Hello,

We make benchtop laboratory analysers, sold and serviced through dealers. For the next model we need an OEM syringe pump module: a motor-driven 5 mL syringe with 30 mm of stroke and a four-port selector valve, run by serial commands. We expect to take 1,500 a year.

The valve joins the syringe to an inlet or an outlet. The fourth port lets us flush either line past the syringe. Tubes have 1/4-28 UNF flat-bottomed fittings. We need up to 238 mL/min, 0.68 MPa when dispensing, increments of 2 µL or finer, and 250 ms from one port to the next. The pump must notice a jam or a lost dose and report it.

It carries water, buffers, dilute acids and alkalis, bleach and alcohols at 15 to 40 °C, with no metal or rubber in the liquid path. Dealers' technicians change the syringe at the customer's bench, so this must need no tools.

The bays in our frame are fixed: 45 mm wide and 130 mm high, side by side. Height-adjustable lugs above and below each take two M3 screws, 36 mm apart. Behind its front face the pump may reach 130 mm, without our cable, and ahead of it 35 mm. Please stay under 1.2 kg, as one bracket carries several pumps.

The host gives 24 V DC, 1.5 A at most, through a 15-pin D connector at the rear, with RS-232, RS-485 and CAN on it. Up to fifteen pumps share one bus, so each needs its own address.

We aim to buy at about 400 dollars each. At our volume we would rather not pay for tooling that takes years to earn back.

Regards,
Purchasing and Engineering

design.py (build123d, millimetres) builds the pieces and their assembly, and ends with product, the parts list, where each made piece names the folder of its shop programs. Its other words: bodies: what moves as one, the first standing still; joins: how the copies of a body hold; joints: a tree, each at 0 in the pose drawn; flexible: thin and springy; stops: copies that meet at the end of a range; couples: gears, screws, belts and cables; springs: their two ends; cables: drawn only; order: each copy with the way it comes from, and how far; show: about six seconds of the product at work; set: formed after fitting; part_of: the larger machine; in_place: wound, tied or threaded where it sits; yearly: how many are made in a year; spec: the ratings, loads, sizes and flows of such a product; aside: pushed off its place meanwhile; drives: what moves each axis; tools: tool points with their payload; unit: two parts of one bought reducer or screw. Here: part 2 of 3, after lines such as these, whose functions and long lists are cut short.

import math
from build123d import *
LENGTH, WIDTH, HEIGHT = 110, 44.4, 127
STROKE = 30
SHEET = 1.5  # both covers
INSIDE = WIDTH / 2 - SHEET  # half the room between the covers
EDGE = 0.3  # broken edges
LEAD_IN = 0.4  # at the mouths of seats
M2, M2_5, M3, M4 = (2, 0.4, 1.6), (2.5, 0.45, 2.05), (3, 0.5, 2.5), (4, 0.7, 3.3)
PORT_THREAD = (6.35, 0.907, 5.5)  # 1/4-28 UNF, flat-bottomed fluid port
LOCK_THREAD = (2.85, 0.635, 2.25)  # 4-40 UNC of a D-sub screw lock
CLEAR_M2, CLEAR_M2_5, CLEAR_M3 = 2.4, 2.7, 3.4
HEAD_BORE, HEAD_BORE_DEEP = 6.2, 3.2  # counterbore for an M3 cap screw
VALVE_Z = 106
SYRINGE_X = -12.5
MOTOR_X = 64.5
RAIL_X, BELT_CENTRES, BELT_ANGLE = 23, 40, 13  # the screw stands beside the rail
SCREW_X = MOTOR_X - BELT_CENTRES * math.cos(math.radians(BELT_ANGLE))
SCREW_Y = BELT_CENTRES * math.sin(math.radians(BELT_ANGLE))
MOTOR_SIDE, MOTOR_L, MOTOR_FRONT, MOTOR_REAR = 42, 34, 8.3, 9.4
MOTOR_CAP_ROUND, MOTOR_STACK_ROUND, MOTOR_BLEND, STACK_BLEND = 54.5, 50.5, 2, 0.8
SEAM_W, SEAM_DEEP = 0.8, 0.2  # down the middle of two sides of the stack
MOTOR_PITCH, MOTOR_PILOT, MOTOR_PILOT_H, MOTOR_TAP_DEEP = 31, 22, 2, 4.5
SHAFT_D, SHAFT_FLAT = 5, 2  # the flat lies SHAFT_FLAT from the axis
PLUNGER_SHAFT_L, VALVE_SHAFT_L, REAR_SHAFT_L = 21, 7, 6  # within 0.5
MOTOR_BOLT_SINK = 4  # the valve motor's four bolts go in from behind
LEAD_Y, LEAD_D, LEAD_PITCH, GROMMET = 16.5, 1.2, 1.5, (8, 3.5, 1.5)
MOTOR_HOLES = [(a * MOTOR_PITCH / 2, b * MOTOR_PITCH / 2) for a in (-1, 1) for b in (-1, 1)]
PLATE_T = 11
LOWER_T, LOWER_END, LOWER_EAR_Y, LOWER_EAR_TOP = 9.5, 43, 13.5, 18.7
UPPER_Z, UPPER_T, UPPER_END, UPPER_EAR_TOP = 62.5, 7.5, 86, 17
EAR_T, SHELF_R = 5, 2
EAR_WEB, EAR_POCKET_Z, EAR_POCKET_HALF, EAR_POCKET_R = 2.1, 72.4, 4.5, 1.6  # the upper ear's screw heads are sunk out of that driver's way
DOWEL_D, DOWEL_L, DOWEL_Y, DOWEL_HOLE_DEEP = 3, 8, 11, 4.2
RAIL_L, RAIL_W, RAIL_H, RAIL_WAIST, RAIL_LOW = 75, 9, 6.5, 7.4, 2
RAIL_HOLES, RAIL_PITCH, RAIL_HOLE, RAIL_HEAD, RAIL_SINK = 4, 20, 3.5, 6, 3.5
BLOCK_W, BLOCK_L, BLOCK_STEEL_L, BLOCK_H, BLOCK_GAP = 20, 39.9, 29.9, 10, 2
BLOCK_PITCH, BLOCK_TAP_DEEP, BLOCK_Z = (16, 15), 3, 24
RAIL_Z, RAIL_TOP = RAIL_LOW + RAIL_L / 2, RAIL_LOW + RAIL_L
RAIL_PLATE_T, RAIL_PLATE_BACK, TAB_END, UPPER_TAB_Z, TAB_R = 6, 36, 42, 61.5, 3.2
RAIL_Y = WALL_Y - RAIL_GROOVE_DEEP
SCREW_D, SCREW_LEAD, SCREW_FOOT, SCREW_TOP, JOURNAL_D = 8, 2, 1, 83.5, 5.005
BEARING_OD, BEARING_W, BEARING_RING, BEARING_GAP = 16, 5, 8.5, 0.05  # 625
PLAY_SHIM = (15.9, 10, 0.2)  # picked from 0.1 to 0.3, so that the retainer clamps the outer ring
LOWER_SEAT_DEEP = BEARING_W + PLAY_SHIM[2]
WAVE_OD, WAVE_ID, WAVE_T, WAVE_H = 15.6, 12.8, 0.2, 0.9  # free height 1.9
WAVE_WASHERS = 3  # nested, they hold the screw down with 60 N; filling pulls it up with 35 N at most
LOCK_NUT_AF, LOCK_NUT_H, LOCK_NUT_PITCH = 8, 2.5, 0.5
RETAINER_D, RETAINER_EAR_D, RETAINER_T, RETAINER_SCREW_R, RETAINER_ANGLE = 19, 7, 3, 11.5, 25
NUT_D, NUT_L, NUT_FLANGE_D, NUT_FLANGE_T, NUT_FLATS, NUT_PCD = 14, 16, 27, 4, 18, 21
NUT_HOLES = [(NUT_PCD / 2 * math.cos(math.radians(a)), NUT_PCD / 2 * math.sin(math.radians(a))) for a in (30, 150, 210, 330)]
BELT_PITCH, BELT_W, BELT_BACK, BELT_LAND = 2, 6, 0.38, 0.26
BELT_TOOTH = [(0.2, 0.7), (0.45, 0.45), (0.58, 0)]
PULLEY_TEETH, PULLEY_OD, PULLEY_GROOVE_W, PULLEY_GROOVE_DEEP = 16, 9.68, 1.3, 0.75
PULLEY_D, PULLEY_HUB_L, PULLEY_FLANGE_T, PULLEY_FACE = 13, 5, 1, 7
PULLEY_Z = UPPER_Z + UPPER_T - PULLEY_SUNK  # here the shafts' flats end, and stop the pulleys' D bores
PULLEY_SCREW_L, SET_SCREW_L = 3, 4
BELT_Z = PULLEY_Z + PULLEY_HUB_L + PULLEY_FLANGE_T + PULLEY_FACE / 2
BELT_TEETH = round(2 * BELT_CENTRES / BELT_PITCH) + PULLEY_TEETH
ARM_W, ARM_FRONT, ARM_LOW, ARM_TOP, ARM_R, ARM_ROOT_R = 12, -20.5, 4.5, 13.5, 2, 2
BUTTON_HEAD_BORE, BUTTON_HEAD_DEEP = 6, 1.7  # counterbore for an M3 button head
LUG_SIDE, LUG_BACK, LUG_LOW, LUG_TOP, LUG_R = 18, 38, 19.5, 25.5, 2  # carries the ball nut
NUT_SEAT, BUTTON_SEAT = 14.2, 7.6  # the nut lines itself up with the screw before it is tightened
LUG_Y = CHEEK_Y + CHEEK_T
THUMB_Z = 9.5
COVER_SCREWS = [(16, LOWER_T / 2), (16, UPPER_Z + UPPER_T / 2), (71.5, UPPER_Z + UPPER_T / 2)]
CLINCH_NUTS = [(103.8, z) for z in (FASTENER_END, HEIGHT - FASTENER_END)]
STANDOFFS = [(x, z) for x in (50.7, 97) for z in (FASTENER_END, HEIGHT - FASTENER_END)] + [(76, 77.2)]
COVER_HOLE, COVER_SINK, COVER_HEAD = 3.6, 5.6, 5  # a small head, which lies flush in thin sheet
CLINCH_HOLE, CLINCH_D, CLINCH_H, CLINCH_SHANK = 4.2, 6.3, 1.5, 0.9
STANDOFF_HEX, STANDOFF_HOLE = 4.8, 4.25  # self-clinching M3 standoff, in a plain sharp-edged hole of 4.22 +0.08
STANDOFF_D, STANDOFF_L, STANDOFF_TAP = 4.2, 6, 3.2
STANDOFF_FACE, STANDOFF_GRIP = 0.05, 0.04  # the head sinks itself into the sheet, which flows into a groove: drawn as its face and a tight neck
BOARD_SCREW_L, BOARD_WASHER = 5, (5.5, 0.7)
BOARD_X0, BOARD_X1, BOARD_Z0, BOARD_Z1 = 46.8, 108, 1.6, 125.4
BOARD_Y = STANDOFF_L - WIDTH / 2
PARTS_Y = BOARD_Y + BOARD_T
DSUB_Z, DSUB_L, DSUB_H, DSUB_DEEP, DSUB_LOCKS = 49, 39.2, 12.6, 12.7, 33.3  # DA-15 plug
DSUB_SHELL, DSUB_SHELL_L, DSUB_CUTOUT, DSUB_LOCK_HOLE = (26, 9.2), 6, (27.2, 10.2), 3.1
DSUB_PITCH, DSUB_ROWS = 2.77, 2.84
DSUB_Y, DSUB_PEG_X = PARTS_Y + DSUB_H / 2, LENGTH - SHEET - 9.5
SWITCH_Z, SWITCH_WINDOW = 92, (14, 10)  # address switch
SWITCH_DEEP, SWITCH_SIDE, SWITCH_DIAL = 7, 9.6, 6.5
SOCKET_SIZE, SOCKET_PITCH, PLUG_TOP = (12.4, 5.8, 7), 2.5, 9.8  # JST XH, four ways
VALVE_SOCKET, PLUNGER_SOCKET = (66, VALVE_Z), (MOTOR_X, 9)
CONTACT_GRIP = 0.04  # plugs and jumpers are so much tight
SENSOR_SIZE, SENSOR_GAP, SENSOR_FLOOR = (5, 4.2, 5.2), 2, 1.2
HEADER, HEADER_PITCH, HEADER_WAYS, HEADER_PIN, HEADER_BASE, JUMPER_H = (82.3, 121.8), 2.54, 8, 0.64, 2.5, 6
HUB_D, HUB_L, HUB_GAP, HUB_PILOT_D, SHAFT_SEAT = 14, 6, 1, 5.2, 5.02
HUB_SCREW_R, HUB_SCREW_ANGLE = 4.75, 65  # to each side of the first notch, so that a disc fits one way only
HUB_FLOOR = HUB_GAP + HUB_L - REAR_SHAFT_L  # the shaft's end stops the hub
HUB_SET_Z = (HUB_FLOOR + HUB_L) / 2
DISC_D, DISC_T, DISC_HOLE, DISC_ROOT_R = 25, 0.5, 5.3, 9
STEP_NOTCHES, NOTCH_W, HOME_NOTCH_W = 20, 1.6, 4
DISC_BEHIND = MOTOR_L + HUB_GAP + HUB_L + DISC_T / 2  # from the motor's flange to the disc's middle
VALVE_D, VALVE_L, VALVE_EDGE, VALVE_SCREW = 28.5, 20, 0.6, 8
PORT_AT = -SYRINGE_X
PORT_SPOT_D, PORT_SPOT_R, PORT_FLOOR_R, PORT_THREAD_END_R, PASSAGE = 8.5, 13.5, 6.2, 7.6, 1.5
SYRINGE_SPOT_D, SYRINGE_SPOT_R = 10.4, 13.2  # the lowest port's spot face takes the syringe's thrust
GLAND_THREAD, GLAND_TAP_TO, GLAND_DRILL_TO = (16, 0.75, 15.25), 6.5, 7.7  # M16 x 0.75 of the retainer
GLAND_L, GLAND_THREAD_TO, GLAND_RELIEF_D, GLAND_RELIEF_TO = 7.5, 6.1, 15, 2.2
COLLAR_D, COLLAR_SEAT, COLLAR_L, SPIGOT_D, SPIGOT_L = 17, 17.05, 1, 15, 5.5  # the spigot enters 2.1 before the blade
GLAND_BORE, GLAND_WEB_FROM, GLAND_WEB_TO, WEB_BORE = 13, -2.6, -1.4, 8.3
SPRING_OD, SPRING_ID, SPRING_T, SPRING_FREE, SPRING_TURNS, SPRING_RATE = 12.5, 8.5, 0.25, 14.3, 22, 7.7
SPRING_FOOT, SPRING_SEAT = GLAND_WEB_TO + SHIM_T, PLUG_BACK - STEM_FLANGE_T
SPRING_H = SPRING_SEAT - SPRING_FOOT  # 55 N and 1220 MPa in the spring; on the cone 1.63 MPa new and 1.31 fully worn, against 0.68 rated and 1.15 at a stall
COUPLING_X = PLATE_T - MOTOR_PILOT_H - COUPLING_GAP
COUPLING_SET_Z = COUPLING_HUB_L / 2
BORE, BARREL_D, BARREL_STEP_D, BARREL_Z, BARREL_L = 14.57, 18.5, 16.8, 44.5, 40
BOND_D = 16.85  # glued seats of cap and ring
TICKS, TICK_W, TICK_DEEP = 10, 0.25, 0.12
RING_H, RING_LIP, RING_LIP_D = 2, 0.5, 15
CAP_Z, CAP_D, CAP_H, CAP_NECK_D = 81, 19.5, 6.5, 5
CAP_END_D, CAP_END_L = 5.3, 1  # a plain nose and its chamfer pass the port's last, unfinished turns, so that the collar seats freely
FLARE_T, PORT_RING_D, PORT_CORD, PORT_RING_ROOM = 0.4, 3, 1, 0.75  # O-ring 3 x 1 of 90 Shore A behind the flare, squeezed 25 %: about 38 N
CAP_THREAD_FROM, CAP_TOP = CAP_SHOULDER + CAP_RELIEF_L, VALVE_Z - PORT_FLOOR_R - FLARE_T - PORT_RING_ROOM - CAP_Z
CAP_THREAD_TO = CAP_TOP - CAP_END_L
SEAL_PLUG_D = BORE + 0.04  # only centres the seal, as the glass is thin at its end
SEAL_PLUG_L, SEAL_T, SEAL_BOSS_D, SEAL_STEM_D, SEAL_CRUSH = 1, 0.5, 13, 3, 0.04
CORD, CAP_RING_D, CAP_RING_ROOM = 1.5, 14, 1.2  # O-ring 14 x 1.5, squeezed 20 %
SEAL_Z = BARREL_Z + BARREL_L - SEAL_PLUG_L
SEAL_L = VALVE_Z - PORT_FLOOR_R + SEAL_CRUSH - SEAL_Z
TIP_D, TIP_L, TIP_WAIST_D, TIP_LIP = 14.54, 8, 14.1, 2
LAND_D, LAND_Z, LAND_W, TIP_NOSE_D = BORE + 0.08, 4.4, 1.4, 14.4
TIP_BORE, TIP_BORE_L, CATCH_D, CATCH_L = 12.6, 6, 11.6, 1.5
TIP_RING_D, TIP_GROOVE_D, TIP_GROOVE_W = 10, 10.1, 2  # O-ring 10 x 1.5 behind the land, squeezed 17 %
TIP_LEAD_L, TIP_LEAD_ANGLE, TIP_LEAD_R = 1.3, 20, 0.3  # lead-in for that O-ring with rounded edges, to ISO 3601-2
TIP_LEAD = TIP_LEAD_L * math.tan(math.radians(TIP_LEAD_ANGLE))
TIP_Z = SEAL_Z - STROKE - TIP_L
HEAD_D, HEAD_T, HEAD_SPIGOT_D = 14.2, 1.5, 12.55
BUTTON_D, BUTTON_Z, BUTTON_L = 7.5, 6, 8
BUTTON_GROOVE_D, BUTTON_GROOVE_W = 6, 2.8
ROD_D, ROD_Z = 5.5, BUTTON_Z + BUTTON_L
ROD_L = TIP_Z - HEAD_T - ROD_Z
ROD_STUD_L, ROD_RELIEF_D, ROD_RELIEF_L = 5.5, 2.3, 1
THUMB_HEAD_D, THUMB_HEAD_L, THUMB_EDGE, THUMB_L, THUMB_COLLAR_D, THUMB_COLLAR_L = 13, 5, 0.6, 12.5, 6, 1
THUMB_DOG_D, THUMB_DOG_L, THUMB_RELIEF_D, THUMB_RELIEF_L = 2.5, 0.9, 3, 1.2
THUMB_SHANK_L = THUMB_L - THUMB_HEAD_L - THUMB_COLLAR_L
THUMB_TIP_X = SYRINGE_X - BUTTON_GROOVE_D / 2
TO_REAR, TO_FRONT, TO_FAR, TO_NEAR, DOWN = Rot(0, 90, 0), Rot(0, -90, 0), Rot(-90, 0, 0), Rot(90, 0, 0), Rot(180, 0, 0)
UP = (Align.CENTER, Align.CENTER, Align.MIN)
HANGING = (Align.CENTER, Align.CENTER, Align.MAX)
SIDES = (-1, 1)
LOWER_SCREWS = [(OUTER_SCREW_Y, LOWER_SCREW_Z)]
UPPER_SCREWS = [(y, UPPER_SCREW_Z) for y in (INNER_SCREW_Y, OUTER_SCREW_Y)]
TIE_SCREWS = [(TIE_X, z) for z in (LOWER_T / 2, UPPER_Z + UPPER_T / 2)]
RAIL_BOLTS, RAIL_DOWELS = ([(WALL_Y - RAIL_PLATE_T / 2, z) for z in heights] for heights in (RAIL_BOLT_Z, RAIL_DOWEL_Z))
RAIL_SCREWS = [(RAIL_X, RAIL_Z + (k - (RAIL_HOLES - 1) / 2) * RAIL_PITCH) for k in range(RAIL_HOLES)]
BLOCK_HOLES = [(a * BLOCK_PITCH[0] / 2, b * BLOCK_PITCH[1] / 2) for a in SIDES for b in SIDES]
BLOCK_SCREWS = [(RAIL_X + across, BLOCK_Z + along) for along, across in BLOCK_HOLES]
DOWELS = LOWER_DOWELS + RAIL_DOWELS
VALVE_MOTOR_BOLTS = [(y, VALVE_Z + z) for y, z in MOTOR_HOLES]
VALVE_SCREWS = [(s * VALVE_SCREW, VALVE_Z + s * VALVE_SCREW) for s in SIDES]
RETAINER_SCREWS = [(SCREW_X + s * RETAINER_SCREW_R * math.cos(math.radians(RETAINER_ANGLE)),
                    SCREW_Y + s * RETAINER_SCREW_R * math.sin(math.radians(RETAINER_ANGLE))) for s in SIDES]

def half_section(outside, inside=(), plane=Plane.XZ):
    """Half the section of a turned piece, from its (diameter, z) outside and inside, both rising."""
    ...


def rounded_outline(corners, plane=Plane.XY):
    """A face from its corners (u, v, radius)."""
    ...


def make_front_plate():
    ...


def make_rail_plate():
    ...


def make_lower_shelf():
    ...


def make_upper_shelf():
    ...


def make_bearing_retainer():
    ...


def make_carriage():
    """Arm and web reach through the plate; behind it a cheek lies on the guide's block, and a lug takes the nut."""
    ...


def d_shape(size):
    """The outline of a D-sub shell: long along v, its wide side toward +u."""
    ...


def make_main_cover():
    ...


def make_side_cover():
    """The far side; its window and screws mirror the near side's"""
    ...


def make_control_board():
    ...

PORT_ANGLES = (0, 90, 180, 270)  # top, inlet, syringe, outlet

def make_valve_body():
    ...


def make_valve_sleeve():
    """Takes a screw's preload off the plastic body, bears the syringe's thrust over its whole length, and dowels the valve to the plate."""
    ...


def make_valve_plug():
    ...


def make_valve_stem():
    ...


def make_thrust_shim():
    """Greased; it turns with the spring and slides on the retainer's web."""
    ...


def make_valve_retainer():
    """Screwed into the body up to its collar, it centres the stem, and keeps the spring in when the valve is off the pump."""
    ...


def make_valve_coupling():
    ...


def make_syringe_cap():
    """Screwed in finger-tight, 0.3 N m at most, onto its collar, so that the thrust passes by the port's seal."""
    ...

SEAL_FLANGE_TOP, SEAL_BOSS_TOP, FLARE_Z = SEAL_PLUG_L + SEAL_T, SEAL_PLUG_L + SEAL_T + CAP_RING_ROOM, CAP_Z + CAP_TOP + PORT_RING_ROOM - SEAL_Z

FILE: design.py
SEAL_OUTSIDE = [(SEAL_PLUG_D, 0), (SEAL_PLUG_D, SEAL_PLUG_L), (BARREL_STEP_D, SEAL_PLUG_L), (BARREL_STEP_D, SEAL_FLANGE_TOP), (SEAL_BOSS_D, SEAL_FLANGE_TOP),
                (SEAL_BOSS_D, SEAL_BOSS_TOP), (SEAL_STEM_D, SEAL_BOSS_TOP), (SEAL_STEM_D, FLARE_Z), (CAP_END_D, FLARE_Z), (CAP_END_D, SEAL_L)]


def make_cap_seal():
    """Lines the cap. An O-ring presses its flange onto the glass; its other end is flared over a second, which presses it to the port's floor."""
    with BuildPart() as seal:
        revolve(half_section(SEAL_OUTSIDE, [(PASSAGE, 0), (PASSAGE, SEAL_L)]), Axis.Z)
    return seal.part


RING_OUTSIDE = [(BARREL_D, 0), (BARREL_D, RING_H)]
RING_INSIDE = [(RING_LIP_D, 0), (RING_LIP_D, RING_LIP), (BOND_D, RING_LIP), (BOND_D, RING_H - EDGE), (BOND_D + 2 * EDGE, RING_H)]


def make_end_ring():
    with BuildPart() as ring:
        revolve(half_section(RING_OUTSIDE, RING_INSIDE), Axis.Z)
    return ring.part


LAND_FROM, LAND_TO = (LAND_Z + s * LAND_W / 2 for s in SIDES)
TIP_OUTSIDE = [(TIP_D, 0), (TIP_D, TIP_LIP), (TIP_WAIST_D, TIP_LIP), (TIP_WAIST_D, LAND_FROM), (LAND_D, LAND_FROM), (LAND_D, LAND_TO),
               (TIP_NOSE_D, LAND_TO + LEAD_IN), (TIP_NOSE_D, TIP_L - LEAD_IN), (TIP_NOSE_D - 2 * LEAD_IN, TIP_L)]
TIP_INSIDE = [(CATCH_D + 2 * TIP_LEAD, 0), (CATCH_D, TIP_LEAD_L), (CATCH_D, CATCH_L), (TIP_BORE, CATCH_L), (TIP_BORE, TIP_BORE_L), (0, TIP_BORE_L), (0, TIP_L)]


def make_plunger_tip():
    """A thin cup. An O-ring behind the upper land keeps it tight, with about 18 N of drag; the lower land only guides.
    The mouth's lead-in takes the ring while the rim is still wide, and is then swaged in with it."""
    with BuildPart() as tip:
        revolve(half_section(TIP_OUTSIDE, TIP_INSIDE), Axis.Z)
        fillet(tip.faces().filter_by(GeomType.CONE).sort_by(Axis.Z)[0].edges().filter_by(GeomType.CIRCLE), TIP_LEAD_R)
    return tip.part


HEAD_L, HEAD_BARB = HEAD_T + TIP_BORE_L, HEAD_T + CATCH_L
HEAD_GROOVE = [HEAD_T + LAND_Z + s * TIP_GROOVE_W / 2 for s in SIDES]
HEAD_OUTSIDE = [(HEAD_D, 0), (HEAD_D, HEAD_T), (CATCH_D, HEAD_T), (CATCH_D, HEAD_BARB), (HEAD_SPIGOT_D, HEAD_BARB),
                (HEAD_SPIGOT_D, HEAD_GROOVE[0]), (TIP_GROOVE_D, HEAD_GROOVE[0]), (TIP_GROOVE_D, HEAD_GROOVE[1]), (HEAD_SPIGOT_D, HEAD_GROOVE[1]),
                (HEAD_SPIGOT_D, HEAD_L - EDGE), (HEAD_SPIGOT_D - 2 * EDGE, HEAD_L)]


def make_plunger_head():
    """The tip's rim is swaged hot into the neck behind the spigot, whose square shoulder pulls the tip down."""
    with BuildPart() as head:
        revolve(half_section(HEAD_OUTSIDE), Axis.Z)
        Hole(M3[0] / 2)
    return head.part


ROD_END = [(ROD_D, 0), (ROD_RELIEF_D, 0), (ROD_RELIEF_D, ROD_RELIEF_L), (M3[0], ROD_RELIEF_L),
           (M3[0], ROD_STUD_L - LEAD_IN), (M3[0] - 2 * LEAD_IN, ROD_STUD_L)]


def make_plunger_rod():
    with BuildPart() as rod:
        revolve(half_section([(d, -z) for d, z in ROD_END[::-1]] + [(d, ROD_L + z) for d, z in ROD_END]), Axis.Z)
    return rod.part


BUTTON_GROOVE = [THUMB_Z - BUTTON_Z + s * BUTTON_GROOVE_W / 2 for s in SIDES]
BUTTON_OUTSIDE = [(BUTTON_D - 2 * EDGE, 0), (BUTTON_D, EDGE), (BUTTON_D, BUTTON_GROOVE[0]), (BUTTON_GROOVE_D, BUTTON_GROOVE[0]),
                  (BUTTON_GROOVE_D, BUTTON_GROOVE[1]), (BUTTON_D, BUTTON_GROOVE[1]), (BUTTON_D, BUTTON_L - EDGE), (BUTTON_D - 2 * EDGE, BUTTON_L)]


def make_plunger_button():
    with BuildPart() as button:
        revolve(half_section(BUTTON_OUTSIDE), Axis.Z)
        Hole(M3[0] / 2)
    return button.part


THUMB_THREAD = (THUMB_DOG_L, THUMB_SHANK_L - THUMB_RELIEF_L)
THUMB_OUTSIDE = [(THUMB_DOG_D, 0), (THUMB_DOG_D, THUMB_DOG_L), (M4[0] - 2 * LEAD_IN, THUMB_DOG_L), (M4[0], THUMB_DOG_L + LEAD_IN),
                 (M4[0], THUMB_THREAD[1]), (THUMB_RELIEF_D, THUMB_THREAD[1]), (THUMB_RELIEF_D, THUMB_SHANK_L), (THUMB_COLLAR_D, THUMB_SHANK_L),
                 (THUMB_COLLAR_D, THUMB_L - THUMB_HEAD_L), (THUMB_HEAD_D - 2 * THUMB_EDGE, THUMB_L - THUMB_HEAD_L),
                 (THUMB_HEAD_D, THUMB_L - THUMB_HEAD_L + THUMB_EDGE), (THUMB_HEAD_D, THUMB_L - THUMB_EDGE), (THUMB_HEAD_D - 2 * THUMB_EDGE, THUMB_L)]


def make_thumb_screw():
    """Its dog point bears in the button's groove; the head's rim is knurled."""
    with BuildPart() as screw:
        revolve(half_section(THUMB_OUTSIDE), Axis.Z)
    return screw.part


# ---------------------------------------------------------------- code discs

HUB_OUTSIDE = [(HUB_PILOT_D, -DISC_T), (HUB_PILOT_D, 0), (HUB_D - 2 * EDGE, 0), (HUB_D, EDGE), (HUB_D, HUB_L - EDGE), (HUB_D - 2 * EDGE, HUB_L)]
HUB_INSIDE = [(0, -DISC_T), (0, HUB_FLOOR), (SHAFT_SEAT, HUB_FLOOR), (SHAFT_SEAT, HUB_L - EDGE), (SHAFT_SEAT + 2 * EDGE, HUB_L)]
HUB_SCREWS = [(s * HUB_SCREW_R * math.sin(math.radians(HUB_SCREW_ANGLE)), -HUB_SCREW_R * math.cos(math.radians(HUB_SCREW_ANGLE))) for s in SIDES]


def make_disc_hub():
    with BuildPart() as hub:
        revolve(half_section(HUB_OUTSIDE, HUB_INSIDE), Axis.Z)
        with Locations(*HUB_SCREWS):
            Hole(M2[0] / 2)
        with Locations(Pos(0, 0, HUB_SET_Z) * TO_FAR):
            Cylinder(M3[0] / 2, HUB_D, align=UP, mode=Mode.SUBTRACT)
    return hub.part


def disc_outline(widths):
    """A code disc with evenly spaced notches of these widths, the first toward -y."""
    with BuildSketch() as disc:
        Circle(DISC_D / 2)
        Circle(DISC_HOLE / 2, mode=Mode.SUBTRACT)
        with Locations(*HUB_SCREWS):
            Circle(CLEAR_M2 / 2, mode=Mode.SUBTRACT)
        for k, width in enumerate(widths):
            with Locations(Rot(0, 0, 360 * k / len(widths) - 90) * Pos(DISC_D / 2, 0)):
                RectangleRounded(DISC_D - 2 * DISC_ROOT_R, width, 0.4, mode=Mode.SUBTRACT)
    return disc.sketch


STEP_CODE = [NOTCH_W] * STEP_NOTCHES
VALVE_CODE = [HOME_NOTCH_W] + [NOTCH_W] * (len(PORT_ANGLES) - 1)


def make_step_disc():
    with BuildPart() as disc:
        extrude(disc_outline(STEP_CODE), amount=DISC_T)
    return disc.part


def make_valve_disc():
    with BuildPart() as disc:
        extrude(disc_outline(VALVE_CODE), amount=DISC_T)
    return disc.part


# ---------------------------------------------------------------- bought: drives

def motor_outline(round_d, z, blend=MOTOR_BLEND):
    with BuildSketch(Plane.XY.offset(z)) as outline:
        Rectangle(MOTOR_SIDE, MOTOR_SIDE)
        Circle(round_d / 2, mode=Mode.INTERSECT)
        fillet(outline.vertices(), blend)
    return outline.sketch


def motor_caps(bolted_through):
    with BuildPart() as caps:
        extrude(motor_outline(MOTOR_CAP_ROUND, 0), amount=-MOTOR_FRONT)
        extrude(motor_outline(MOTOR_CAP_ROUND, -MOTOR_L), amount=MOTOR_REAR)
        Cylinder(MOTOR_PILOT / 2, MOTOR_PILOT_H, align=UP)
        with Locations((0, LEAD_Y, -MOTOR_L)):
            Box(*GROMMET, align=HANGING)
        Hole(SHAFT_D / 2 + 0.1)
        with Locations(*[Pos(x, y, -MOTOR_L) * DOWN for x, y in MOTOR_HOLES]):
            if bolted_through:
                CounterBoreHole(CLEAR_M3 / 2, HEAD_BORE / 2, MOTOR_BOLT_SINK)
            else:
                Hole(HEAD_BORE / 2, 1)
        if not bolted_through:
            with Locations(*MOTOR_HOLES):
                Hole(M3[0] / 2, MOTOR_TAP_DEEP)
    return caps.part


def motor_stator(bolted_through, seam_angle):
    with BuildPart() as stator:
        extrude(motor_outline(MOTOR_STACK_ROUND, -MOTOR_FRONT, STACK_BLEND), amount=MOTOR_FRONT + MOTOR_REAR - MOTOR_L)
        with PolarLocations(MOTOR_SIDE / 2, 2, seam_angle):
            Box(2 * SEAM_DEEP, SEAM_W, MOTOR_L, align=HANGING, mode=Mode.SUBTRACT)
        Hole(SHAFT_D / 2 + 0.1, MOTOR_L)
        if bolted_through:
            with Locations(*MOTOR_HOLES):
                Hole(CLEAR_M3 / 2, MOTOR_L)
    return stator.part


def motor_shaft(length, flat_from):
    """A shaft with a flat toward +y on each end."""
    with BuildPart() as shaft:
        with Locations((0, 0, length)):
            Cylinder(SHAFT_D / 2, length + MOTOR_L + REAR_SHAFT_L, align=HANGING)
        chamfer(shaft.edges().filter_by(GeomType.CIRCLE), EDGE)
        with Locations((0, SHAFT_FLAT + 1, flat_from)):
            Box(SHAFT_D, 2, length, align=UP, mode=Mode.SUBTRACT)
        with Locations((0, SHAFT_FLAT + 1, -MOTOR_L - HUB_GAP)):
            Box(SHAFT_D, 2, REAR_SHAFT_L, align=HANGING, mode=Mode.SUBTRACT)
    return shaft.part


def make_plunger_motor_caps():
    return motor_caps(False)


def make_plunger_motor_stator():
    return motor_stator(False, 90)


def make_plunger_motor_shaft():
    return motor_shaft(PLUNGER_SHAFT_L, PULLEY_Z - UPPER_Z)


def make_valve_motor_caps():
    return motor_caps(True)


def make_valve_motor_stator():
    return motor_stator(True, 0)


def make_valve_motor_shaft():
    return motor_shaft(VALVE_SHAFT_L, PLATE_T - COUPLING_X)


def make_ball_screw():
    with BuildPart() as screw:
        revolve(half_section([(SHAFT_D - 2 * EDGE, SCREW_FOOT), (SHAFT_D, SCREW_FOOT + EDGE), (SHAFT_D, LOWER_T), (SCREW_D - 2 * EDGE, LOWER_T),
                              (SCREW_D, LOWER_T + EDGE), (SCREW_D, UPPER_Z - EDGE), (SCREW_D - 2 * EDGE, UPPER_Z), (JOURNAL_D, UPPER_Z),
                              (JOURNAL_D, UPPER_Z + BEARING_W), (SHAFT_D, UPPER_Z + BEARING_W + EDGE), (SHAFT_D, SCREW_TOP - EDGE), (SHAFT_D - 2 * EDGE, SCREW_TOP)]), Axis.Z)
        with Locations((0, SHAFT_FLAT + 1, PULLEY_Z)):
            Box(SHAFT_D, 2, SCREW_TOP - PULLEY_Z, align=UP, mode=Mode.SUBTRACT)
    return screw.part


def make_ball_nut():
    with BuildPart() as nut:
        with BuildSketch():
            Circle(NUT_FLANGE_D / 2)
            Rectangle(NUT_FLANGE_D, NUT_FLATS, mode=Mode.INTERSECT)
            with Locations(*NUT_HOLES):
                Circle(CLEAR_M3 / 2, mode=Mode.SUBTRACT)
        extrude(amount=NUT_FLANGE_T)
        Cylinder(NUT_D / 2, NUT_L - NUT_FLANGE_T, align=HANGING)
        chamfer(nut.edges().sort_by(Axis.Z)[0], 0.8)
        Hole(SCREW_D / 2 + 0.05)
    return nut.part


def rail_section(play=0):
    """The rail's section in y and z, grown by the play."""
    wide, waist = RAIL_W / 2 + play, RAIL_WAIST / 2 + play
    half = [(wide, -play), (wide, 0.45 * RAIL_H), (waist, 0.58 * RAIL_H), (waist, 0.68 * RAIL_H), (wide, 0.8 * RAIL_H),
            (wide, RAIL_H + play - EDGE), (wide - EDGE, RAIL_H + play)]
    return rounded_outline([(side * y, z, 0) for side in SIDES for y, z in half[::side]], Plane.YZ)


def make_guide_rail():
    with BuildPart() as rail:
        extrude(rail_section(), amount=RAIL_L / 2, both=True)
        with Locations((0, 0, RAIL_H)), GridLocations(RAIL_PITCH, 1, RAIL_HOLES, 1):
            CounterBoreHole(RAIL_HOLE / 2, RAIL_HEAD / 2, RAIL_SINK)
    return rail.part


def make_guide_block():
    with BuildPart() as block:
        with Locations((0, 0, BLOCK_GAP)):
            Box(BLOCK_STEEL_L, BLOCK_W, BLOCK_H - BLOCK_GAP, align=UP)
            chamfer(block.edges().filter_by(Axis.X).group_by(Axis.Z)[-1], 0.2)
            Box(BLOCK_L, BLOCK_W - 0.6, BLOCK_H - BLOCK_GAP - 0.4, align=UP)  # end caps, in which the balls turn
        extrude(rail_section(0.15), amount=BLOCK_L, both=True, mode=Mode.SUBTRACT)
        with Locations(*[(x, y, BLOCK_H) for x, y in BLOCK_HOLES]):
            Hole(M3[0] / 2, BLOCK_TAP_DEEP)
    return block.part


def ring(outside, inside, high):
    with BuildPart() as part:
        Cylinder(outside / 2, high, align=UP)
        Hole(inside / 2)
    return part.part


def make_o_ring(bore, cord=CORD):
    with BuildPart() as o_ring:
        Torus((bore + cord) / 2, cord / 2)
    return o_ring.part


def raceway(d):
    """The face between a bearing's rings: the outer ring's balls reach into the inner ring's groove."""
    middle = BEARING_W / 2
    return [(d, 0), (d, middle - 0.6), (d - 0.6, middle - 0.3), (d - 0.6, middle + 0.3), (d, middle + 0.6), (d, BEARING_W)]

def make_bearing_inner_ring():
    with BuildPart() as inner:
        revolve(half_section(raceway(BEARING_RING), [(SHAFT_D, 0), (SHAFT_D, BEARING_W)]), Axis.Z)
    return inner.part


def make_bearing_outer_ring():
    outside = [(BEARING_OD - 2 * EDGE, 0), (BEARING_OD, EDGE), (BEARING_OD, BEARING_W - EDGE), (BEARING_OD - 2 * EDGE, BEARING_W)]
    with BuildPart() as outer:
        revolve(half_section(outside, raceway(BEARING_RING + 2 * BEARING_GAP)), Axis.Z)
    return outer.part


def make_bearing_shim():
    return ring(*PLAY_SHIM)


def make_wave_washer():
    wave = (WAVE_H - WAVE_T) / 2
    turns = [math.radians(a) for a in range(0, 360, 10)]
    rims = [Edge.make_spline([(d / 2 * math.cos(a), d / 2 * math.sin(a), wave * (1 + math.cos(3 * a))) for a in turns], periodic=True) for d in (WAVE_ID, WAVE_OD)]
    with BuildPart() as washer:
        extrude(Face.make_surface_from_curves(*rims), amount=WAVE_T, dir=(0, 0, 1))
    return washer.part


def make_valve_spring():
    """Crest-to-crest wave spring at its fitted height; its turns are drawn as closed rings"""
    turn_h, half = SPRING_H / SPRING_TURNS, 0.41 * SPRING_ID
    with BuildSketch() as gap:
        with BuildLine():
            for side in SIDES:
                ThreePointArc((-half, 0), (0, side * (turn_h - SPRING_T)), (half, 0))
        make_face()
    with BuildPart() as spring:
        Cylinder(SPRING_OD / 2, SPRING_H, align=UP)
        Hole(SPRING_ID / 2)
        for k in range(SPRING_TURNS + 1):  # three gaps a turn, each over a crest
            for angle in range(60 * (k % 2), 360, 120):
                extrude(Plane.YZ.rotated((0, 0, angle)) * Pos(0, k * turn_h) * gap.sketch, amount=SPRING_OD, mode=Mode.SUBTRACT)
    return spring.part


def make_pulley():
    teeth_z = PULLEY_HUB_L + PULLEY_FLANGE_T
    with BuildPart() as pulley:
        Cylinder(PULLEY_D / 2, teeth_z, align=UP)
        with BuildSketch(Plane.XY.offset(teeth_z)):
            Circle(PULLEY_OD / 2)
            with PolarLocations(PULLEY_OD / 2, PULLEY_TEETH):
                RectangleRounded(2 * PULLEY_GROOVE_DEEP, PULLEY_GROOVE_W, 0.5, mode=Mode.SUBTRACT)
        extrude(amount=PULLEY_FACE)
        with Locations((0, 0, teeth_z + PULLEY_FACE)):
            Cylinder(PULLEY_D / 2, PULLEY_FLANGE_T, align=UP)
        with BuildSketch():  # D bore
            Circle(SHAFT_SEAT / 2)
            with Locations((0, SHAFT_FLAT + (SHAFT_SEAT - SHAFT_D) / 2)):
                Rectangle(SHAFT_SEAT, SHAFT_SEAT, align=(Align.CENTER, Align.MIN), mode=Mode.SUBTRACT)
        extrude(amount=teeth_z + PULLEY_FACE + PULLEY_FLANGE_T, mode=Mode.SUBTRACT)
        with Locations(*[Pos(0, 0, PULLEY_HUB_L / 2) * way for way in (TO_FAR, TO_REAR)]):
            Cylinder(M3[0] / 2, PULLEY_D, align=UP, mode=Mode.SUBTRACT)
    return pulley.part


def make_belt():
    pitch_r = PULLEY_TEETH * BELT_PITCH / (2 * math.pi)
    half_loop = BELT_TEETH * BELT_PITCH / 2
    first = -pitch_r * math.radians(BELT_ANGLE)  # the teeth lie in the pulleys' grooves

    def along(s, inward):
        """The point s along the loop and so far inside the pitch line."""
        turned, s = divmod(s, half_loop)
        angle = max(s - BELT_CENTRES, 0) / pitch_r
        x = min(s, BELT_CENTRES) - BELT_CENTRES / 2 + (pitch_r - inward) * math.sin(angle)
        y = (pitch_r - inward) * math.cos(angle)
        return (-x, -y) if turned % 2 else (x, y)

    tooth = [(-u, deep) for u, deep in BELT_TOOTH[::-1]] + BELT_TOOTH
    with BuildPart() as belt:
        with BuildSketch():
            SlotCenterToCenter(BELT_CENTRES, 2 * (pitch_r + BELT_BACK))
            Polygon(*[along(first + k * BELT_PITCH + u, BELT_LAND + deep) for k in range(BELT_TEETH) for u, deep in tooth][::-1], align=None, mode=Mode.SUBTRACT)
        extrude(amount=BELT_W / 2, both=True)
    return belt.part


def make_glass_barrel():
    low, high = RING_H - RING_LIP, CAP_Z - BARREL_Z
    with BuildPart() as barrel:
        revolve(half_section([(BARREL_STEP_D, 0), (BARREL_STEP_D, low), (BARREL_D, low), (BARREL_D, high), (BARREL_STEP_D, high), (BARREL_STEP_D, BARREL_L)],
                             [(BORE + 2 * EDGE, 0), (BORE, 2 * EDGE), (BORE, BARREL_L - EDGE), (BORE + EDGE, BARREL_L)]), Axis.Z)
        for k in range(2, TICKS + 1):  # a tick each half millilitre, long at the whole ones
            z, arc = SEAL_Z - BARREL_Z - k * STROKE / TICKS, 24 if k % 2 else 40
            tick = half_section([(CAP_D, z - TICK_W / 2), (CAP_D, z + TICK_W / 2)], [(BARREL_D - 2 * TICK_DEEP, z + s * TICK_W / 2) for s in SIDES], Plane.XZ.rotated((0, 0, 160)))
            revolve(tick, Axis.Z, arc, mode=Mode.SUBTRACT)
    return barrel.part


# ---------------------------------------------------------------- bought: on the board

def make_dsub_plug():
    """Right-angle DA-15 plug; z = 0 is its flange's face, x stands up from the board."""
    shell, hollow = d_shape(DSUB_SHELL), d_shape([size - 0.8 for size in DSUB_SHELL])
    with BuildPart() as plug:
        Box(DSUB_H, DSUB_L, DSUB_DEEP, align=HANGING)
        extrude(shell, amount=DSUB_SHELL_L, dir=(0, 0, 1))
        extrude(hollow, amount=DSUB_SHELL_L, dir=(0, 0, 1), mode=Mode.SUBTRACT)
        for side, pins in zip(SIDES, (7, 8)):
            with Locations((side * DSUB_ROWS / 2, 0)), GridLocations(1, DSUB_PITCH, 1, pins):
                Cylinder(0.5, DSUB_SHELL_L - 1, align=UP)
        with GridLocations(1, DSUB_LOCKS, 1, 2):
            Hole(LOCK_THREAD[0] / 2, 5)
    return plug.part


def make_screw_lock():
    with BuildPart() as lock:
        with BuildSketch():
            RegularPolygon(4.75 / 2, 6, major_radius=False)
        extrude(amount=4.5)
        Cylinder(LOCK_THREAD[0] / 2, 5.5, align=HANGING)
        with Locations((0, 0, 4.5)):
            Hole(LOCK_THREAD[0] / 2, 3.5)
    return lock.part


def plug_outline(more=0):
    """The plug's section, with the two ribs that key it."""
    with BuildSketch() as outline:
        Rectangle(SOCKET_SIZE[0] - 1.6 + more, SOCKET_SIZE[1] - 1.6 + more)
        with Locations((0, SOCKET_SIZE[1] / 2 - 0.8)), GridLocations(3 * SOCKET_PITCH, 1, 2, 1):
            Rectangle(1, 1.6)
    return outline.sketch


def make_motor_socket():
    with BuildPart() as socket:
        Box(*SOCKET_SIZE, align=UP)
        extrude(Pos(0, 0, 2) * plug_outline(), amount=SOCKET_SIZE[2], mode=Mode.SUBTRACT)
    return socket.part


def make_motor_plug():
    with BuildPart() as plug:
        extrude(Pos(0, 0, 2) * plug_outline(CONTACT_GRIP), amount=PLUG_TOP - 2)
        with Locations((0, 0, PLUG_TOP)):
            Box(SOCKET_SIZE[0], SOCKET_SIZE[1] - 1.6, 1, align=HANGING)
    return plug.part


def make_slot_sensor():
    with BuildPart() as sensor:
        Box(*SENSOR_SIZE, align=UP)
        with Locations((0, 0, SENSOR_FLOOR)):
            Box(SENSOR_GAP, *SENSOR_SIZE[1:], align=UP, mode=Mode.SUBTRACT)
    return sensor.part


def make_jumper_header():
    with BuildPart() as header:
        Box(HEADER_WAYS * HEADER_PITCH, 2 * HEADER_PITCH, HEADER_BASE, align=UP)
        with GridLocations(HEADER_PITCH, HEADER_PITCH, HEADER_WAYS, 2):
            Box(HEADER_PIN, HEADER_PIN, HEADER_BASE + JUMPER_H - 0.2, align=UP)
    return header.part


def make_jumper():
    with BuildPart() as jumper:
        with BuildSketch():
            Rectangle(HEADER_PITCH - 0.14, 2 * HEADER_PITCH)
            with GridLocations(1, HEADER_PITCH, 1, 2):
                Rectangle(HEADER_PIN - CONTACT_GRIP, HEADER_PIN - CONTACT_GRIP, mode=Mode.SUBTRACT)
        extrude(amount=JUMPER_H)
    return jumper.part


def make_address_switch():
    """Right-angle rotary switch; its slotted dial looks to the rear."""
    with BuildPart() as switch:
        Box(SWITCH_DEEP, SWITCH_SIDE, SWITCH_SIDE, align=UP)
        with Locations(Pos(SWITCH_DEEP / 2, 0, SWITCH_SIDE / 2) * TO_REAR):
            Cylinder(SWITCH_DIAL / 2, 0.4, align=HANGING, mode=Mode.SUBTRACT)
            Box(0.7 * SWITCH_DIAL, 1, 1.2, align=HANGING, mode=Mode.SUBTRACT)
    return switch.part


# ---------------------------------------------------------------- bought: fasteners

def screw(d, length, head_d, head_h, crown, key=0):
    """A screw that bears on z = 0, with a hexagon socket of that key or else a cross recess."""
    with BuildPart() as part:
        Cylinder(head_d / 2, head_h, align=UP)
        fillet(part.edges().sort_by(Axis.Z)[-1], crown)
        Cylinder(d / 2, length, align=HANGING)
        chamfer(part.edges().sort_by(Axis.Z)[0], 0.12 * d)
        with BuildSketch(Plane.XY.offset(head_h)):
            if key:
                RegularPolygon(key / 2, 6, major_radius=False)
            else:
                Rectangle(d, d / 4)
                Rectangle(d / 4, d)
        extrude(amount=-0.55 * head_h, mode=Mode.SUBTRACT)
    return part.part


def make_cap_screw(length):
    return screw(3, length, 5.5, 3, 0.3, 2.5)


def make_valve_screw():
    return screw(2.5, 25, 4.5, 2.5, 0.3, 2)


def make_button_screw(length):
    return screw(3, length, 5.7, 1.65, 1.4, 2)


def make_board_screw():
    """It bears on z = 0 with its captive spring washer, which is pressed flat."""
    washer_d, washer_t = BOARD_WASHER
    with BuildPart() as part:
        with Locations((0, 0, washer_t)):
            add(screw(3, BOARD_SCREW_L, 5.6, 2.4, 1.2))
        Cylinder(washer_d / 2, washer_t, align=UP)
    return part.part


def make_disc_screw():
    return screw(2, 4, 4, 1.6, 0.8)


def make_cover_screw():
    with BuildPart() as part:
        revolve(half_section([(2.3, -6), (3, -5.65), (3, (3 - COVER_SINK) / 2), (COVER_HEAD, (COVER_HEAD - COVER_SINK) / 2), (COVER_HEAD, 0)]), Axis.Z)
        for turn in (0, 90):  # cross recess
            with BuildSketch(Plane.XZ.rotated((0, 0, turn))):
                Polygon((-1.5, 0), (-0.4, -1.7), (0.4, -1.7), (1.5, 0), align=None)
            extrude(amount=0.35, both=True, mode=Mode.SUBTRACT)
    return part.part


def make_set_screw(length):
    with BuildPart() as part:
        Cylinder(1.5, length, align=HANGING)
        chamfer(part.edges().sort_by(Axis.Z)[0], 0.36)
        with BuildSketch():
            RegularPolygon(0.75, 6, major_radius=False)
        extrude(amount=-0.4 * length, mode=Mode.SUBTRACT)
    return part.part


def make_lock_nut():
    with BuildPart() as nut:
        with BuildSketch():
            RegularPolygon(LOCK_NUT_AF / 2, 6, major_radius=False)
        extrude(amount=LOCK_NUT_H)
        revolve(half_section([(LOCK_NUT_AF, 0), (LOCK_NUT_AF + 2, 0.6), (LOCK_NUT_AF + 2, LOCK_NUT_H - 0.6), (LOCK_NUT_AF, LOCK_NUT_H)],
                             [(SHAFT_D, 0), (SHAFT_D, LOCK_NUT_H)]), Axis.Z, mode=Mode.INTERSECT)
    return nut.part


def make_dowel():
    with BuildPart() as dowel:
        Cylinder(DOWEL_D / 2, DOWEL_L, align=UP)
        chamfer(dowel.edges().filter_by(GeomType.CIRCLE), EDGE)
    return dowel.part


def make_standoff():
    neck = STANDOFF_HOLE + STANDOFF_GRIP
    with BuildPart() as standoff:
        with BuildSketch():
            RegularPolygon(STANDOFF_HEX / 2, 6, major_radius=False)
        extrude(amount=-STANDOFF_FACE)
        revolve(half_section([(neck, 0), (neck, SHEET), (STANDOFF_D, SHEET), (STANDOFF_D, STANDOFF_L - 0.2), (STANDOFF_D - 0.4, STANDOFF_L)]), Axis.Z)
        with Locations((0, 0, STANDOFF_L)):
            Hole(M3[0] / 2, STANDOFF_TAP)
    return standoff.part


def make_clinch_nut():
    with BuildPart() as nut:
        Cylinder(CLINCH_D / 2, CLINCH_H, align=UP)
        Cylinder(CLINCH_HOLE / 2, CLINCH_SHANK, align=HANGING)
        Hole(M3[0] / 2)
    return nut.part


# ---------------------------------------------------------------- places

VALVE = Pos(0, 0, VALVE_Z) * TO_FRONT
VALVE_MOTOR = Pos(PLATE_T, 0, VALVE_Z) * TO_FRONT
PLUNGER_MOTOR = Pos(MOTOR_X, 0, UPPER_Z)
COUPLING = Pos(COUPLING_X, 0, VALVE_Z) * TO_FRONT
HUBS = [motor * Pos(0, 0, -MOTOR_L - HUB_GAP - HUB_L) for motor in (PLUNGER_MOTOR, VALVE_MOTOR)]
SCREW = Pos(SCREW_X, SCREW_Y, 0)
RAIL, BLOCK = (Pos(RAIL_X, RAIL_Y, z) * TO_FAR * Rot(0, 0, 90) for z in (RAIL_Z, BLOCK_Z))
PULLEYS = [axis * Pos(0, 0, PULLEY_Z) for axis in (SCREW, Pos(MOTOR_X, 0, 0))]
BEARINGS = [SCREW * Pos(0, 0, z) for z in (LOWER_T - BEARING_W, UPPER_Z)]
PULLEY_SCREWS = [pulley * Pos(0, 0, PULLEY_HUB_L / 2) * way * Pos(0, 0, tip + PULLEY_SCREW_L)
                 for pulley in PULLEYS for way, tip in ((TO_FAR, SHAFT_FLAT), (TO_REAR, SHAFT_D / 2))]
SET_SCREWS = [hub * Pos(0, SHAFT_FLAT + SET_SCREW_L, z) * TO_FAR for hub, z in [(h, HUB_SET_Z) for h in HUBS] + [(COUPLING, COUPLING_SET_Z)]]
PLUNGER_SENSOR, VALVE_SENSOR = (MOTOR_X, UPPER_Z - DISC_BEHIND), (PLATE_T + DISC_BEHIND, VALVE_Z)
JUMPERS = [(HEADER[0] + (k - (HEADER_WAYS - 1) / 2) * HEADER_PITCH, HEADER[1]) for k in range(6)]


def on_board(at, turn=0, high=0):
    return Pos(at[0], PARTS_Y + high, at[1]) * TO_FAR * Rot(0, 0, turn)


SOCKETS = [on_board(PLUNGER_SOCKET), on_board(VALVE_SOCKET, 90)]

if __name__ == "__main__":
    hub, pulley, dowel, sleeve, wave_washer = make_disc_hub(), make_pulley(), make_dowel(), make_valve_sleeve(), make_wave_washer()
    inner_ring, outer_ring = make_bearing_inner_ring(), make_bearing_outer_ring()
    cover_screw, set_screw, standoff, jumper = make_cover_screw(), make_set_screw(SET_SCREW_L), make_standoff(), make_jumper()
    assembly = Compound(children=[
        Location() * make_front_plate(),  # Front plate-1
        Location() * make_lower_shelf(),  # Lower shelf-1
        Pos(0, 0, UPPER_Z) * make_upper_shelf(),  # Upper shelf-1
        Location() * make_rail_plate(),  # Rail plate-1
        *[Pos(PLATE_T - DOWEL_HOLE_DEEP, y, z) * TO_REAR * dowel for y, z in DOWELS],  # Dowel
        *[Pos(PLATE_T + EAR_T, y, z) * TO_REAR * make_cap_screw(10) for y, z in LOWER_SCREWS],  # Shelf screw
        *[Pos(PLATE_T + EAR_WEB, y, z) * TO_REAR * make_button_screw(8) for y, z in UPPER_SCREWS],  # Ear screw
        *[Pos(RAIL_PLATE_BACK, y, z) * TO_REAR * make_cap_screw(30) for y, z in RAIL_BOLTS],  # Rail plate bolt
        *[Pos(x, HEAD_BORE_DEEP - INSIDE, z) * TO_NEAR * make_cap_screw(8) for x, z in TIE_SCREWS],  # Tie screw
        RAIL * make_guide_rail(),  # Guide rail-1
        BLOCK * make_guide_block(),  # Guide block-1
        *[Pos(x, RAIL_Y + RAIL_H - RAIL_SINK, z) * TO_FAR * make_cap_screw(8) for x, z in RAIL_SCREWS],  # Rail screw
        Location() * make_carriage(),  # Carriage-1
        *[Pos(x, LUG_Y - BUTTON_HEAD_DEEP, z) * TO_FAR * make_button_screw(5) for x, z in BLOCK_SCREWS],  # Block screw
        SCREW * make_ball_screw(),  # Ball screw-1
        SCREW * Pos(0, 0, LUG_TOP) * make_ball_nut(),  # Ball nut-1
        *[SCREW * Pos(x, y, LUG_TOP + NUT_FLANGE_T) * make_button_screw(10) for x, y in NUT_HOLES],  # Nut screw
        *[place * inner_ring for place in BEARINGS],  # Bearing inner ring
        *[place * outer_ring for place in BEARINGS],  # Bearing outer ring
        BEARINGS[0] * Pos(0, 0, -LOCK_NUT_H) * make_lock_nut(),  # Lock nut-1
        SCREW * Pos(0, 0, LOWER_T - LOWER_SEAT_DEEP) * make_bearing_shim(),  # Bearing shim-1
        *[BEARINGS[1] * Pos(0, 0, BEARING_W + k * WAVE_T) * wave_washer for k in range(WAVE_WASHERS)],  # Wave washer
        SCREW * Pos(0, 0, LOWER_T) * Rot(0, 0, RETAINER_ANGLE) * make_bearing_retainer(),  # Bearing retainer-1
        *[Pos(x, y, HEAD_BORE_DEEP) * DOWN * make_cap_screw(10) for x, y in RETAINER_SCREWS],  # Retainer screw
        PLUNGER_MOTOR * make_plunger_motor_caps(),  # Plunger motor caps-1
        PLUNGER_MOTOR * make_plunger_motor_stator(),  # Plunger motor stator-1
        PLUNGER_MOTOR * make_plunger_motor_shaft(),  # Plunger motor shaft-1
        *[PLUNGER_MOTOR * Pos(x, y, UPPER_T - HEAD_BORE_DEEP) * make_cap_screw(8) for x, y in MOTOR_HOLES],  # Motor screw
        *[place * pulley for place in PULLEYS],  # Pulley
        *[place * make_set_screw(PULLEY_SCREW_L) for place in PULLEY_SCREWS],  # Pulley screw
        Pos((SCREW_X + MOTOR_X) / 2, SCREW_Y / 2, BELT_Z) * Rot(0, 0, -BELT_ANGLE) * make_belt(),  # Belt-1
        VALVE_MOTOR * make_valve_motor_caps(),  # Valve motor caps-1
        VALVE_MOTOR * make_valve_motor_stator(),  # Valve motor stator-1
        VALVE_MOTOR * make_valve_motor_shaft(),  # Valve motor shaft-1
        *[Pos(PLATE_T + MOTOR_L - MOTOR_BOLT_SINK, y, z) * TO_REAR * make_cap_screw(35) for y, z in VALVE_MOTOR_BOLTS],  # Motor bolt
        COUPLING * make_valve_coupling(),  # Valve coupling-1
        *[place * hub for place in HUBS],  # Disc hub
        HUBS[0] * Pos(0, 0, -DISC_T) * make_step_disc(),  # Step disc-1
        HUBS[1] * Pos(0, 0, -DISC_T) * make_valve_disc(),  # Valve disc-1
        *[place * Pos(x, y, -DISC_T) * DOWN * make_disc_screw() for place in HUBS for x, y in HUB_SCREWS],  # Disc screw
        *[place * set_screw for place in SET_SCREWS],  # Set screw
        VALVE * make_valve_body(),  # Valve body-1
        *[Pos(0, y, z) * TO_FRONT * sleeve for y, z in VALVE_SCREWS],  # Valve sleeve
        VALVE * make_valve_plug(),  # Valve plug-1
        VALVE * make_valve_stem(),  # Valve stem-1
        VALVE * Pos(0, 0, SPRING_FOOT) * make_valve_spring(),  # Valve spring-1
        VALVE * Pos(0, 0, GLAND_WEB_TO) * make_thrust_shim(),  # Thrust shim-1
        VALVE * make_valve_retainer(),  # Valve retainer-1
        *[Pos(-VALVE_L, y, z) * TO_FRONT * make_valve_screw() for y, z in VALVE_SCREWS],  # Valve screw
        Pos(SYRINGE_X, 0, BARREL_Z) * make_glass_barrel(),  # Glass barrel-1
        Pos(SYRINGE_X, 0, CAP_Z) * make_syringe_cap(),  # Syringe cap-1
        Pos(SYRINGE_X, 0, SEAL_Z) * make_cap_seal(),  # Cap seal-1
        Pos(SYRINGE_X, 0, SEAL_Z + SEAL_FLANGE_TOP + CAP_RING_ROOM / 2) * make_o_ring(CAP_RING_D),  # Cap O-ring-1
        Pos(SYRINGE_X, 0, CAP_Z + CAP_TOP + PORT_RING_ROOM / 2) * make_o_ring(PORT_RING_D, PORT_CORD),  # Port O-ring-1
        Pos(SYRINGE_X, 0, BARREL_Z - RING_LIP) * make_end_ring(),  # End ring-1
        Pos(SYRINGE_X, 0, TIP_Z) * make_plunger_tip(),  # Plunger tip-1
        Pos(SYRINGE_X, 0, TIP_Z + LAND_Z) * make_o_ring(TIP_RING_D),  # Tip O-ring-1
        Pos(SYRINGE_X, 0, TIP_Z - HEAD_T) * make_plunger_head(),  # Plunger head-1
        Pos(SYRINGE_X, 0, ROD_Z) * make_plunger_rod(),  # Plunger rod-1
        Pos(SYRINGE_X, 0, BUTTON_Z) * make_plunger_button(),  # Plunger button-1
        Pos(THUMB_TIP_X, 0, THUMB_Z) * TO_FRONT * make_thumb_screw(),  # Thumb screw-1
        Location() * make_main_cover(),  # Main cover-1
        Pos(0, WIDTH / 2, 0) * TO_NEAR * make_side_cover(),  # Side cover-1
        *[Pos(x, -WIDTH / 2, z) * TO_FAR * standoff for x, z in STANDOFFS],  # Standoff
        *[Pos(x, INSIDE - SHEET, z) * TO_NEAR * make_clinch_nut() for x, z in CLINCH_NUTS],  # Clinch nut
        *[Pos(x, -WIDTH / 2, z) * TO_NEAR * cover_screw for x, z in COVER_SCREWS],  # Cover screw
        *[Pos(x, WIDTH / 2, z) * TO_FAR * cover_screw for x, z in COVER_SCREWS + CLINCH_NUTS],  # Cover screw
        Pos(0, BOARD_Y, 0) * TO_FAR * make_control_board(),  # Control board-1
        *[on_board(at) * make_board_screw() for at in STANDOFFS],  # Board screw
        Pos(LENGTH - SHEET, DSUB_Y, DSUB_Z) * TO_REAR * Rot(0, 0, 90) * make_dsub_plug(),  # D-sub plug-1
        *[Pos(LENGTH, DSUB_Y, DSUB_Z + s * DSUB_LOCKS / 2) * TO_REAR * make_screw_lock() for s in SIDES],  # Screw lock
        *[place * make_motor_socket() for place in SOCKETS],  # Motor socket
        *[place * make_motor_plug() for place in SOCKETS],  # Motor plug
        *[place * make_slot_sensor() for place in (on_board(PLUNGER_SENSOR, 90), on_board(VALVE_SENSOR))],  # Slot sensor
        on_board(HEADER) * make_jumper_header(),  # Jumper header-1
        on_board(JUMPERS[0], high=HEADER_BASE) * jumper,  # Yellow jumper-1
        *[on_board(at, high=HEADER_BASE) * jumper for at in JUMPERS[1:]],  # Jumper
        on_board((BOARD_X1 - SWITCH_DEEP / 2, SWITCH_Z)) * make_address_switch(),  # Address switch-1
    ])


def copies(name, *numbers):
    return [f"{name}-{n}" for n in numbers or (1,)]


def thread(size, male, start, end):
    return {"male": male, "d": size[0], "pitch": size[1], "from": list(start), "to": list(end)}


def made(folder, material, finish, *threads):
    return {"folder": folder, "material": material, "finish": finish, **({"threads": list(threads)} if threads else {})}


def bought(name, material, finish, grams, *threads):
    return {"bought": name, "material": material, "finish": finish, "grams": grams, **({"threads": list(threads)} if threads else {})}


def motor_leads(motor, socket):
    """Four leads, from the grommet in a motor's rear cap, round its code disc, into its plug."""
    leads = []
    for k, colour in zip((-1.5, -0.5, 0.5, 1.5), ("red", "blue", "green", "black")):
        start = (motor * Pos(k * LEAD_PITCH, LEAD_Y, -MOTOR_L - GROMMET[2])).position
        way = start - (motor * Pos(k * LEAD_PITCH, LEAD_Y, -MOTOR_L - GROMMET[2] + 1)).position
        across = (motor * Pos(k * SOCKET_PITCH, 0, 0)).position - motor.position
        end = (socket * Pos(0, 0, PLUG_TOP)).position + across
        bow = Vector(end.X, LEAD_Y - 10, end.Z) - across * 0.15
        leads.append({"d": LEAD_D, "finish": f"{colour} plastic", "through": [
            ["frame", list(start), list(way)], ["frame", list(start + way * 7), list(way)], ["frame", list(bow), [0, -1, 0]], ["frame", list(end), [0, -1, 0]]]})
    return leads


ALUMINIUM, SHEET_ALUMINIUM, STAINLESS = "aluminium 6061-T6", "aluminium 5052-H32", "stainless steel 303"
PLUNGER_STEPPER = "NEMA stepper motor 17, 42 x 34, double D shaft 5, 1.3 A, 0.26 N m"
VALVE_STEPPER = "NEMA stepper motor 17, 42 x 34, short double D shaft 5, through holes, 1.3 A, 0.26 N m"
BALL_SCREW = "ball screw and nut 8 x 2, thread 53 long, ends machined to 5, 1.3 kN"
GUIDE = f"profile rail and carriage miniature 9, long, {RAIL_L} long, 2.55 kN"
XH = "JST XH 2.5 mm connector, 4 ways, 3 A"
INLET, OUTLET = ([SYRINGE_X, s * (PORT_SPOT_R - 3), VALVE_Z] for s in (1, -1))
IN_SYRINGE = [SYRINGE_X, 0, SEAL_Z - 2]

product = {
    "name": "OEM syringe pump module, 30 mm stroke",
    "yearly": 1500,
    "part_of": "laboratory analyser",
    "pieces": {
        "Front plate": made("front_plate", ALUMINIUM, "black anodised"),
        "Lower shelf": made("lower_shelf", ALUMINIUM, "black anodised"),
        "Upper shelf": made("upper_shelf", ALUMINIUM, "black anodised"),
        "Rail plate": made("rail_plate", ALUMINIUM, "black anodised"),
        "Carriage": made("carriage", ALUMINIUM, "black anodised",
                         thread(M4, False, (ARM_FRONT, 0, THUMB_Z), (SYRINGE_X - BUTTON_SEAT / 2, 0, THUMB_Z))),
        "Bearing retainer": made("bearing_retainer", "stainless steel 304", "stainless steel"),
        "Main cover": made("main_cover", SHEET_ALUMINIUM, "brushed aluminium"),
        "Side cover": made("side_cover", SHEET_ALUMINIUM, "brushed aluminium"),
        "Valve body": made("valve_body", "PPSU", "#e6e7ee plastic",
                           thread(PORT_THREAD, False, (-SYRINGE_SPOT_R, 0, PORT_AT), (-PORT_THREAD_END_R, 0, PORT_AT)),
                           thread(GLAND_THREAD, False, (0, 0, COLLAR_L), (0, 0, GLAND_TAP_TO))),
        "Valve sleeve": made("valve_sleeve", STAINLESS, "stainless steel"),
        "Valve plug": made("valve_plug", "PTFE", "white plastic"),
        "Valve stem": made("valve_stem", STAINLESS, "stainless steel"),

        "Valve retainer": made("valve_retainer", "brass C360", "brass", thread(GLAND_THREAD, True, (0, 0, GLAND_THREAD_TO), (0, 0, GLAND_RELIEF_TO))),
        "Valve coupling": made("valve_coupling", STAINLESS, "stainless steel"),
        "Syringe cap": made("syringe_cap", STAINLESS, "stainless steel", thread(PORT_THREAD, True, (0, 0, CAP_THREAD_TO), (0, 0, CAP_THREAD_FROM))),
        "Cap seal": {**made("cap_seal", "PTFE", "white plastic"), "set": True},
        "End ring": made("end_ring", STAINLESS, "stainless steel"),
        "Plunger tip": {**made("plunger_tip", "PTFE", "white plastic"), "set": True},
        "Plunger head": made("plunger_head", STAINLESS, "stainless steel", thread(M3, False, (0, 0, 0), (0, 0, HEAD_L))),
        "Plunger rod": made("plunger_rod", STAINLESS, "stainless steel", thread(M3, True, (0, 0, -ROD_STUD_L), (0, 0, -ROD_RELIEF_L)),
                            thread(M3, True, (0, 0, ROD_L + ROD_STUD_L), (0, 0, ROD_L + ROD_RELIEF_L))),
        "Plunger button": made("plunger_button", STAINLESS, "stainless steel", thread(M3, False, (0, 0, BUTTON_L), (0, 0, 0))),
        "Thumb screw": made("thumb_screw", STAINLESS, "stainless steel", thread(M4, True, (0, 0, THUMB_THREAD[0]), (0, 0, THUMB_THREAD[1]))),
        "Disc hub": made("disc_hub", ALUMINIUM, "aluminium"),
        "Step disc": made("step_disc", "stainless steel 304", "stainless steel"),
        "Valve disc": made("valve_disc", "stainless steel 304", "stainless steel"),
        "Thrust shim": made("thrust_shim", "stainless steel 304", "stainless steel"),
        "Control board": made("control_board", "FR4", "green"),
        "Plunger motor caps": bought(PLUNGER_STEPPER, "die-cast aluminium", "aluminium", 53,
                                     *[thread(M3, False, (x, y, 0), (x, y, -MOTOR_TAP_DEEP)) for x, y in MOTOR_HOLES]),
        "Plunger motor stator": bought(PLUNGER_STEPPER, "laminated steel", "black paint", 160),
        "Plunger motor shaft": bought(PLUNGER_STEPPER, STAINLESS, "ground steel", 9),
        "Valve motor caps": bought(VALVE_STEPPER, "die-cast aluminium", "aluminium", 50),
        "Valve motor stator": bought(VALVE_STEPPER, "laminated steel", "black paint", 156),
        "Valve motor shaft": bought(VALVE_STEPPER, STAINLESS, "ground steel", 7),
        "Ball screw": bought(BALL_SCREW, "bearing steel", "bright steel", 23, thread((SCREW_D, SCREW_LEAD), True, (0, 0, LOWER_T), (0, 0, UPPER_Z)),
                             thread((SHAFT_D, LOCK_NUT_PITCH), True, (0, 0, SCREW_FOOT), (0, 0, LOWER_T - BEARING_W + 0.5))),
        "Ball nut": bought(BALL_SCREW, "bearing steel", "grey steel", 19,
                           thread((SCREW_D, SCREW_LEAD), False, (0, 0, NUT_FLANGE_T - NUT_L + 1), (0, 0, NUT_FLANGE_T - 1))),
        "Guide rail": bought(GUIDE, "bearing steel", "ground steel", 28.5),
        "Guide block": bought(GUIDE, "bearing steel", "ground steel", 26,
                              *[thread(M3, False, (x, y, BLOCK_H), (x, y, BLOCK_H - BLOCK_TAP_DEEP)) for x, y in BLOCK_HOLES]),
        "Bearing inner ring": {"bought": "BEARING 625"},
        "Bearing outer ring": {"bought": "BEARING 625"},
        "Wave washer": {**bought("wave spring washer for bearing 625, 15.6 x 12.8 x 0.2, 20 N", "spring steel", "bright steel", 0.1), "flexible": True},
        "Bearing shim": bought("shim ring 10 x 16 x 0.2, steel, DIN 988", "steel strip, cold rolled", "steel", 0.19),
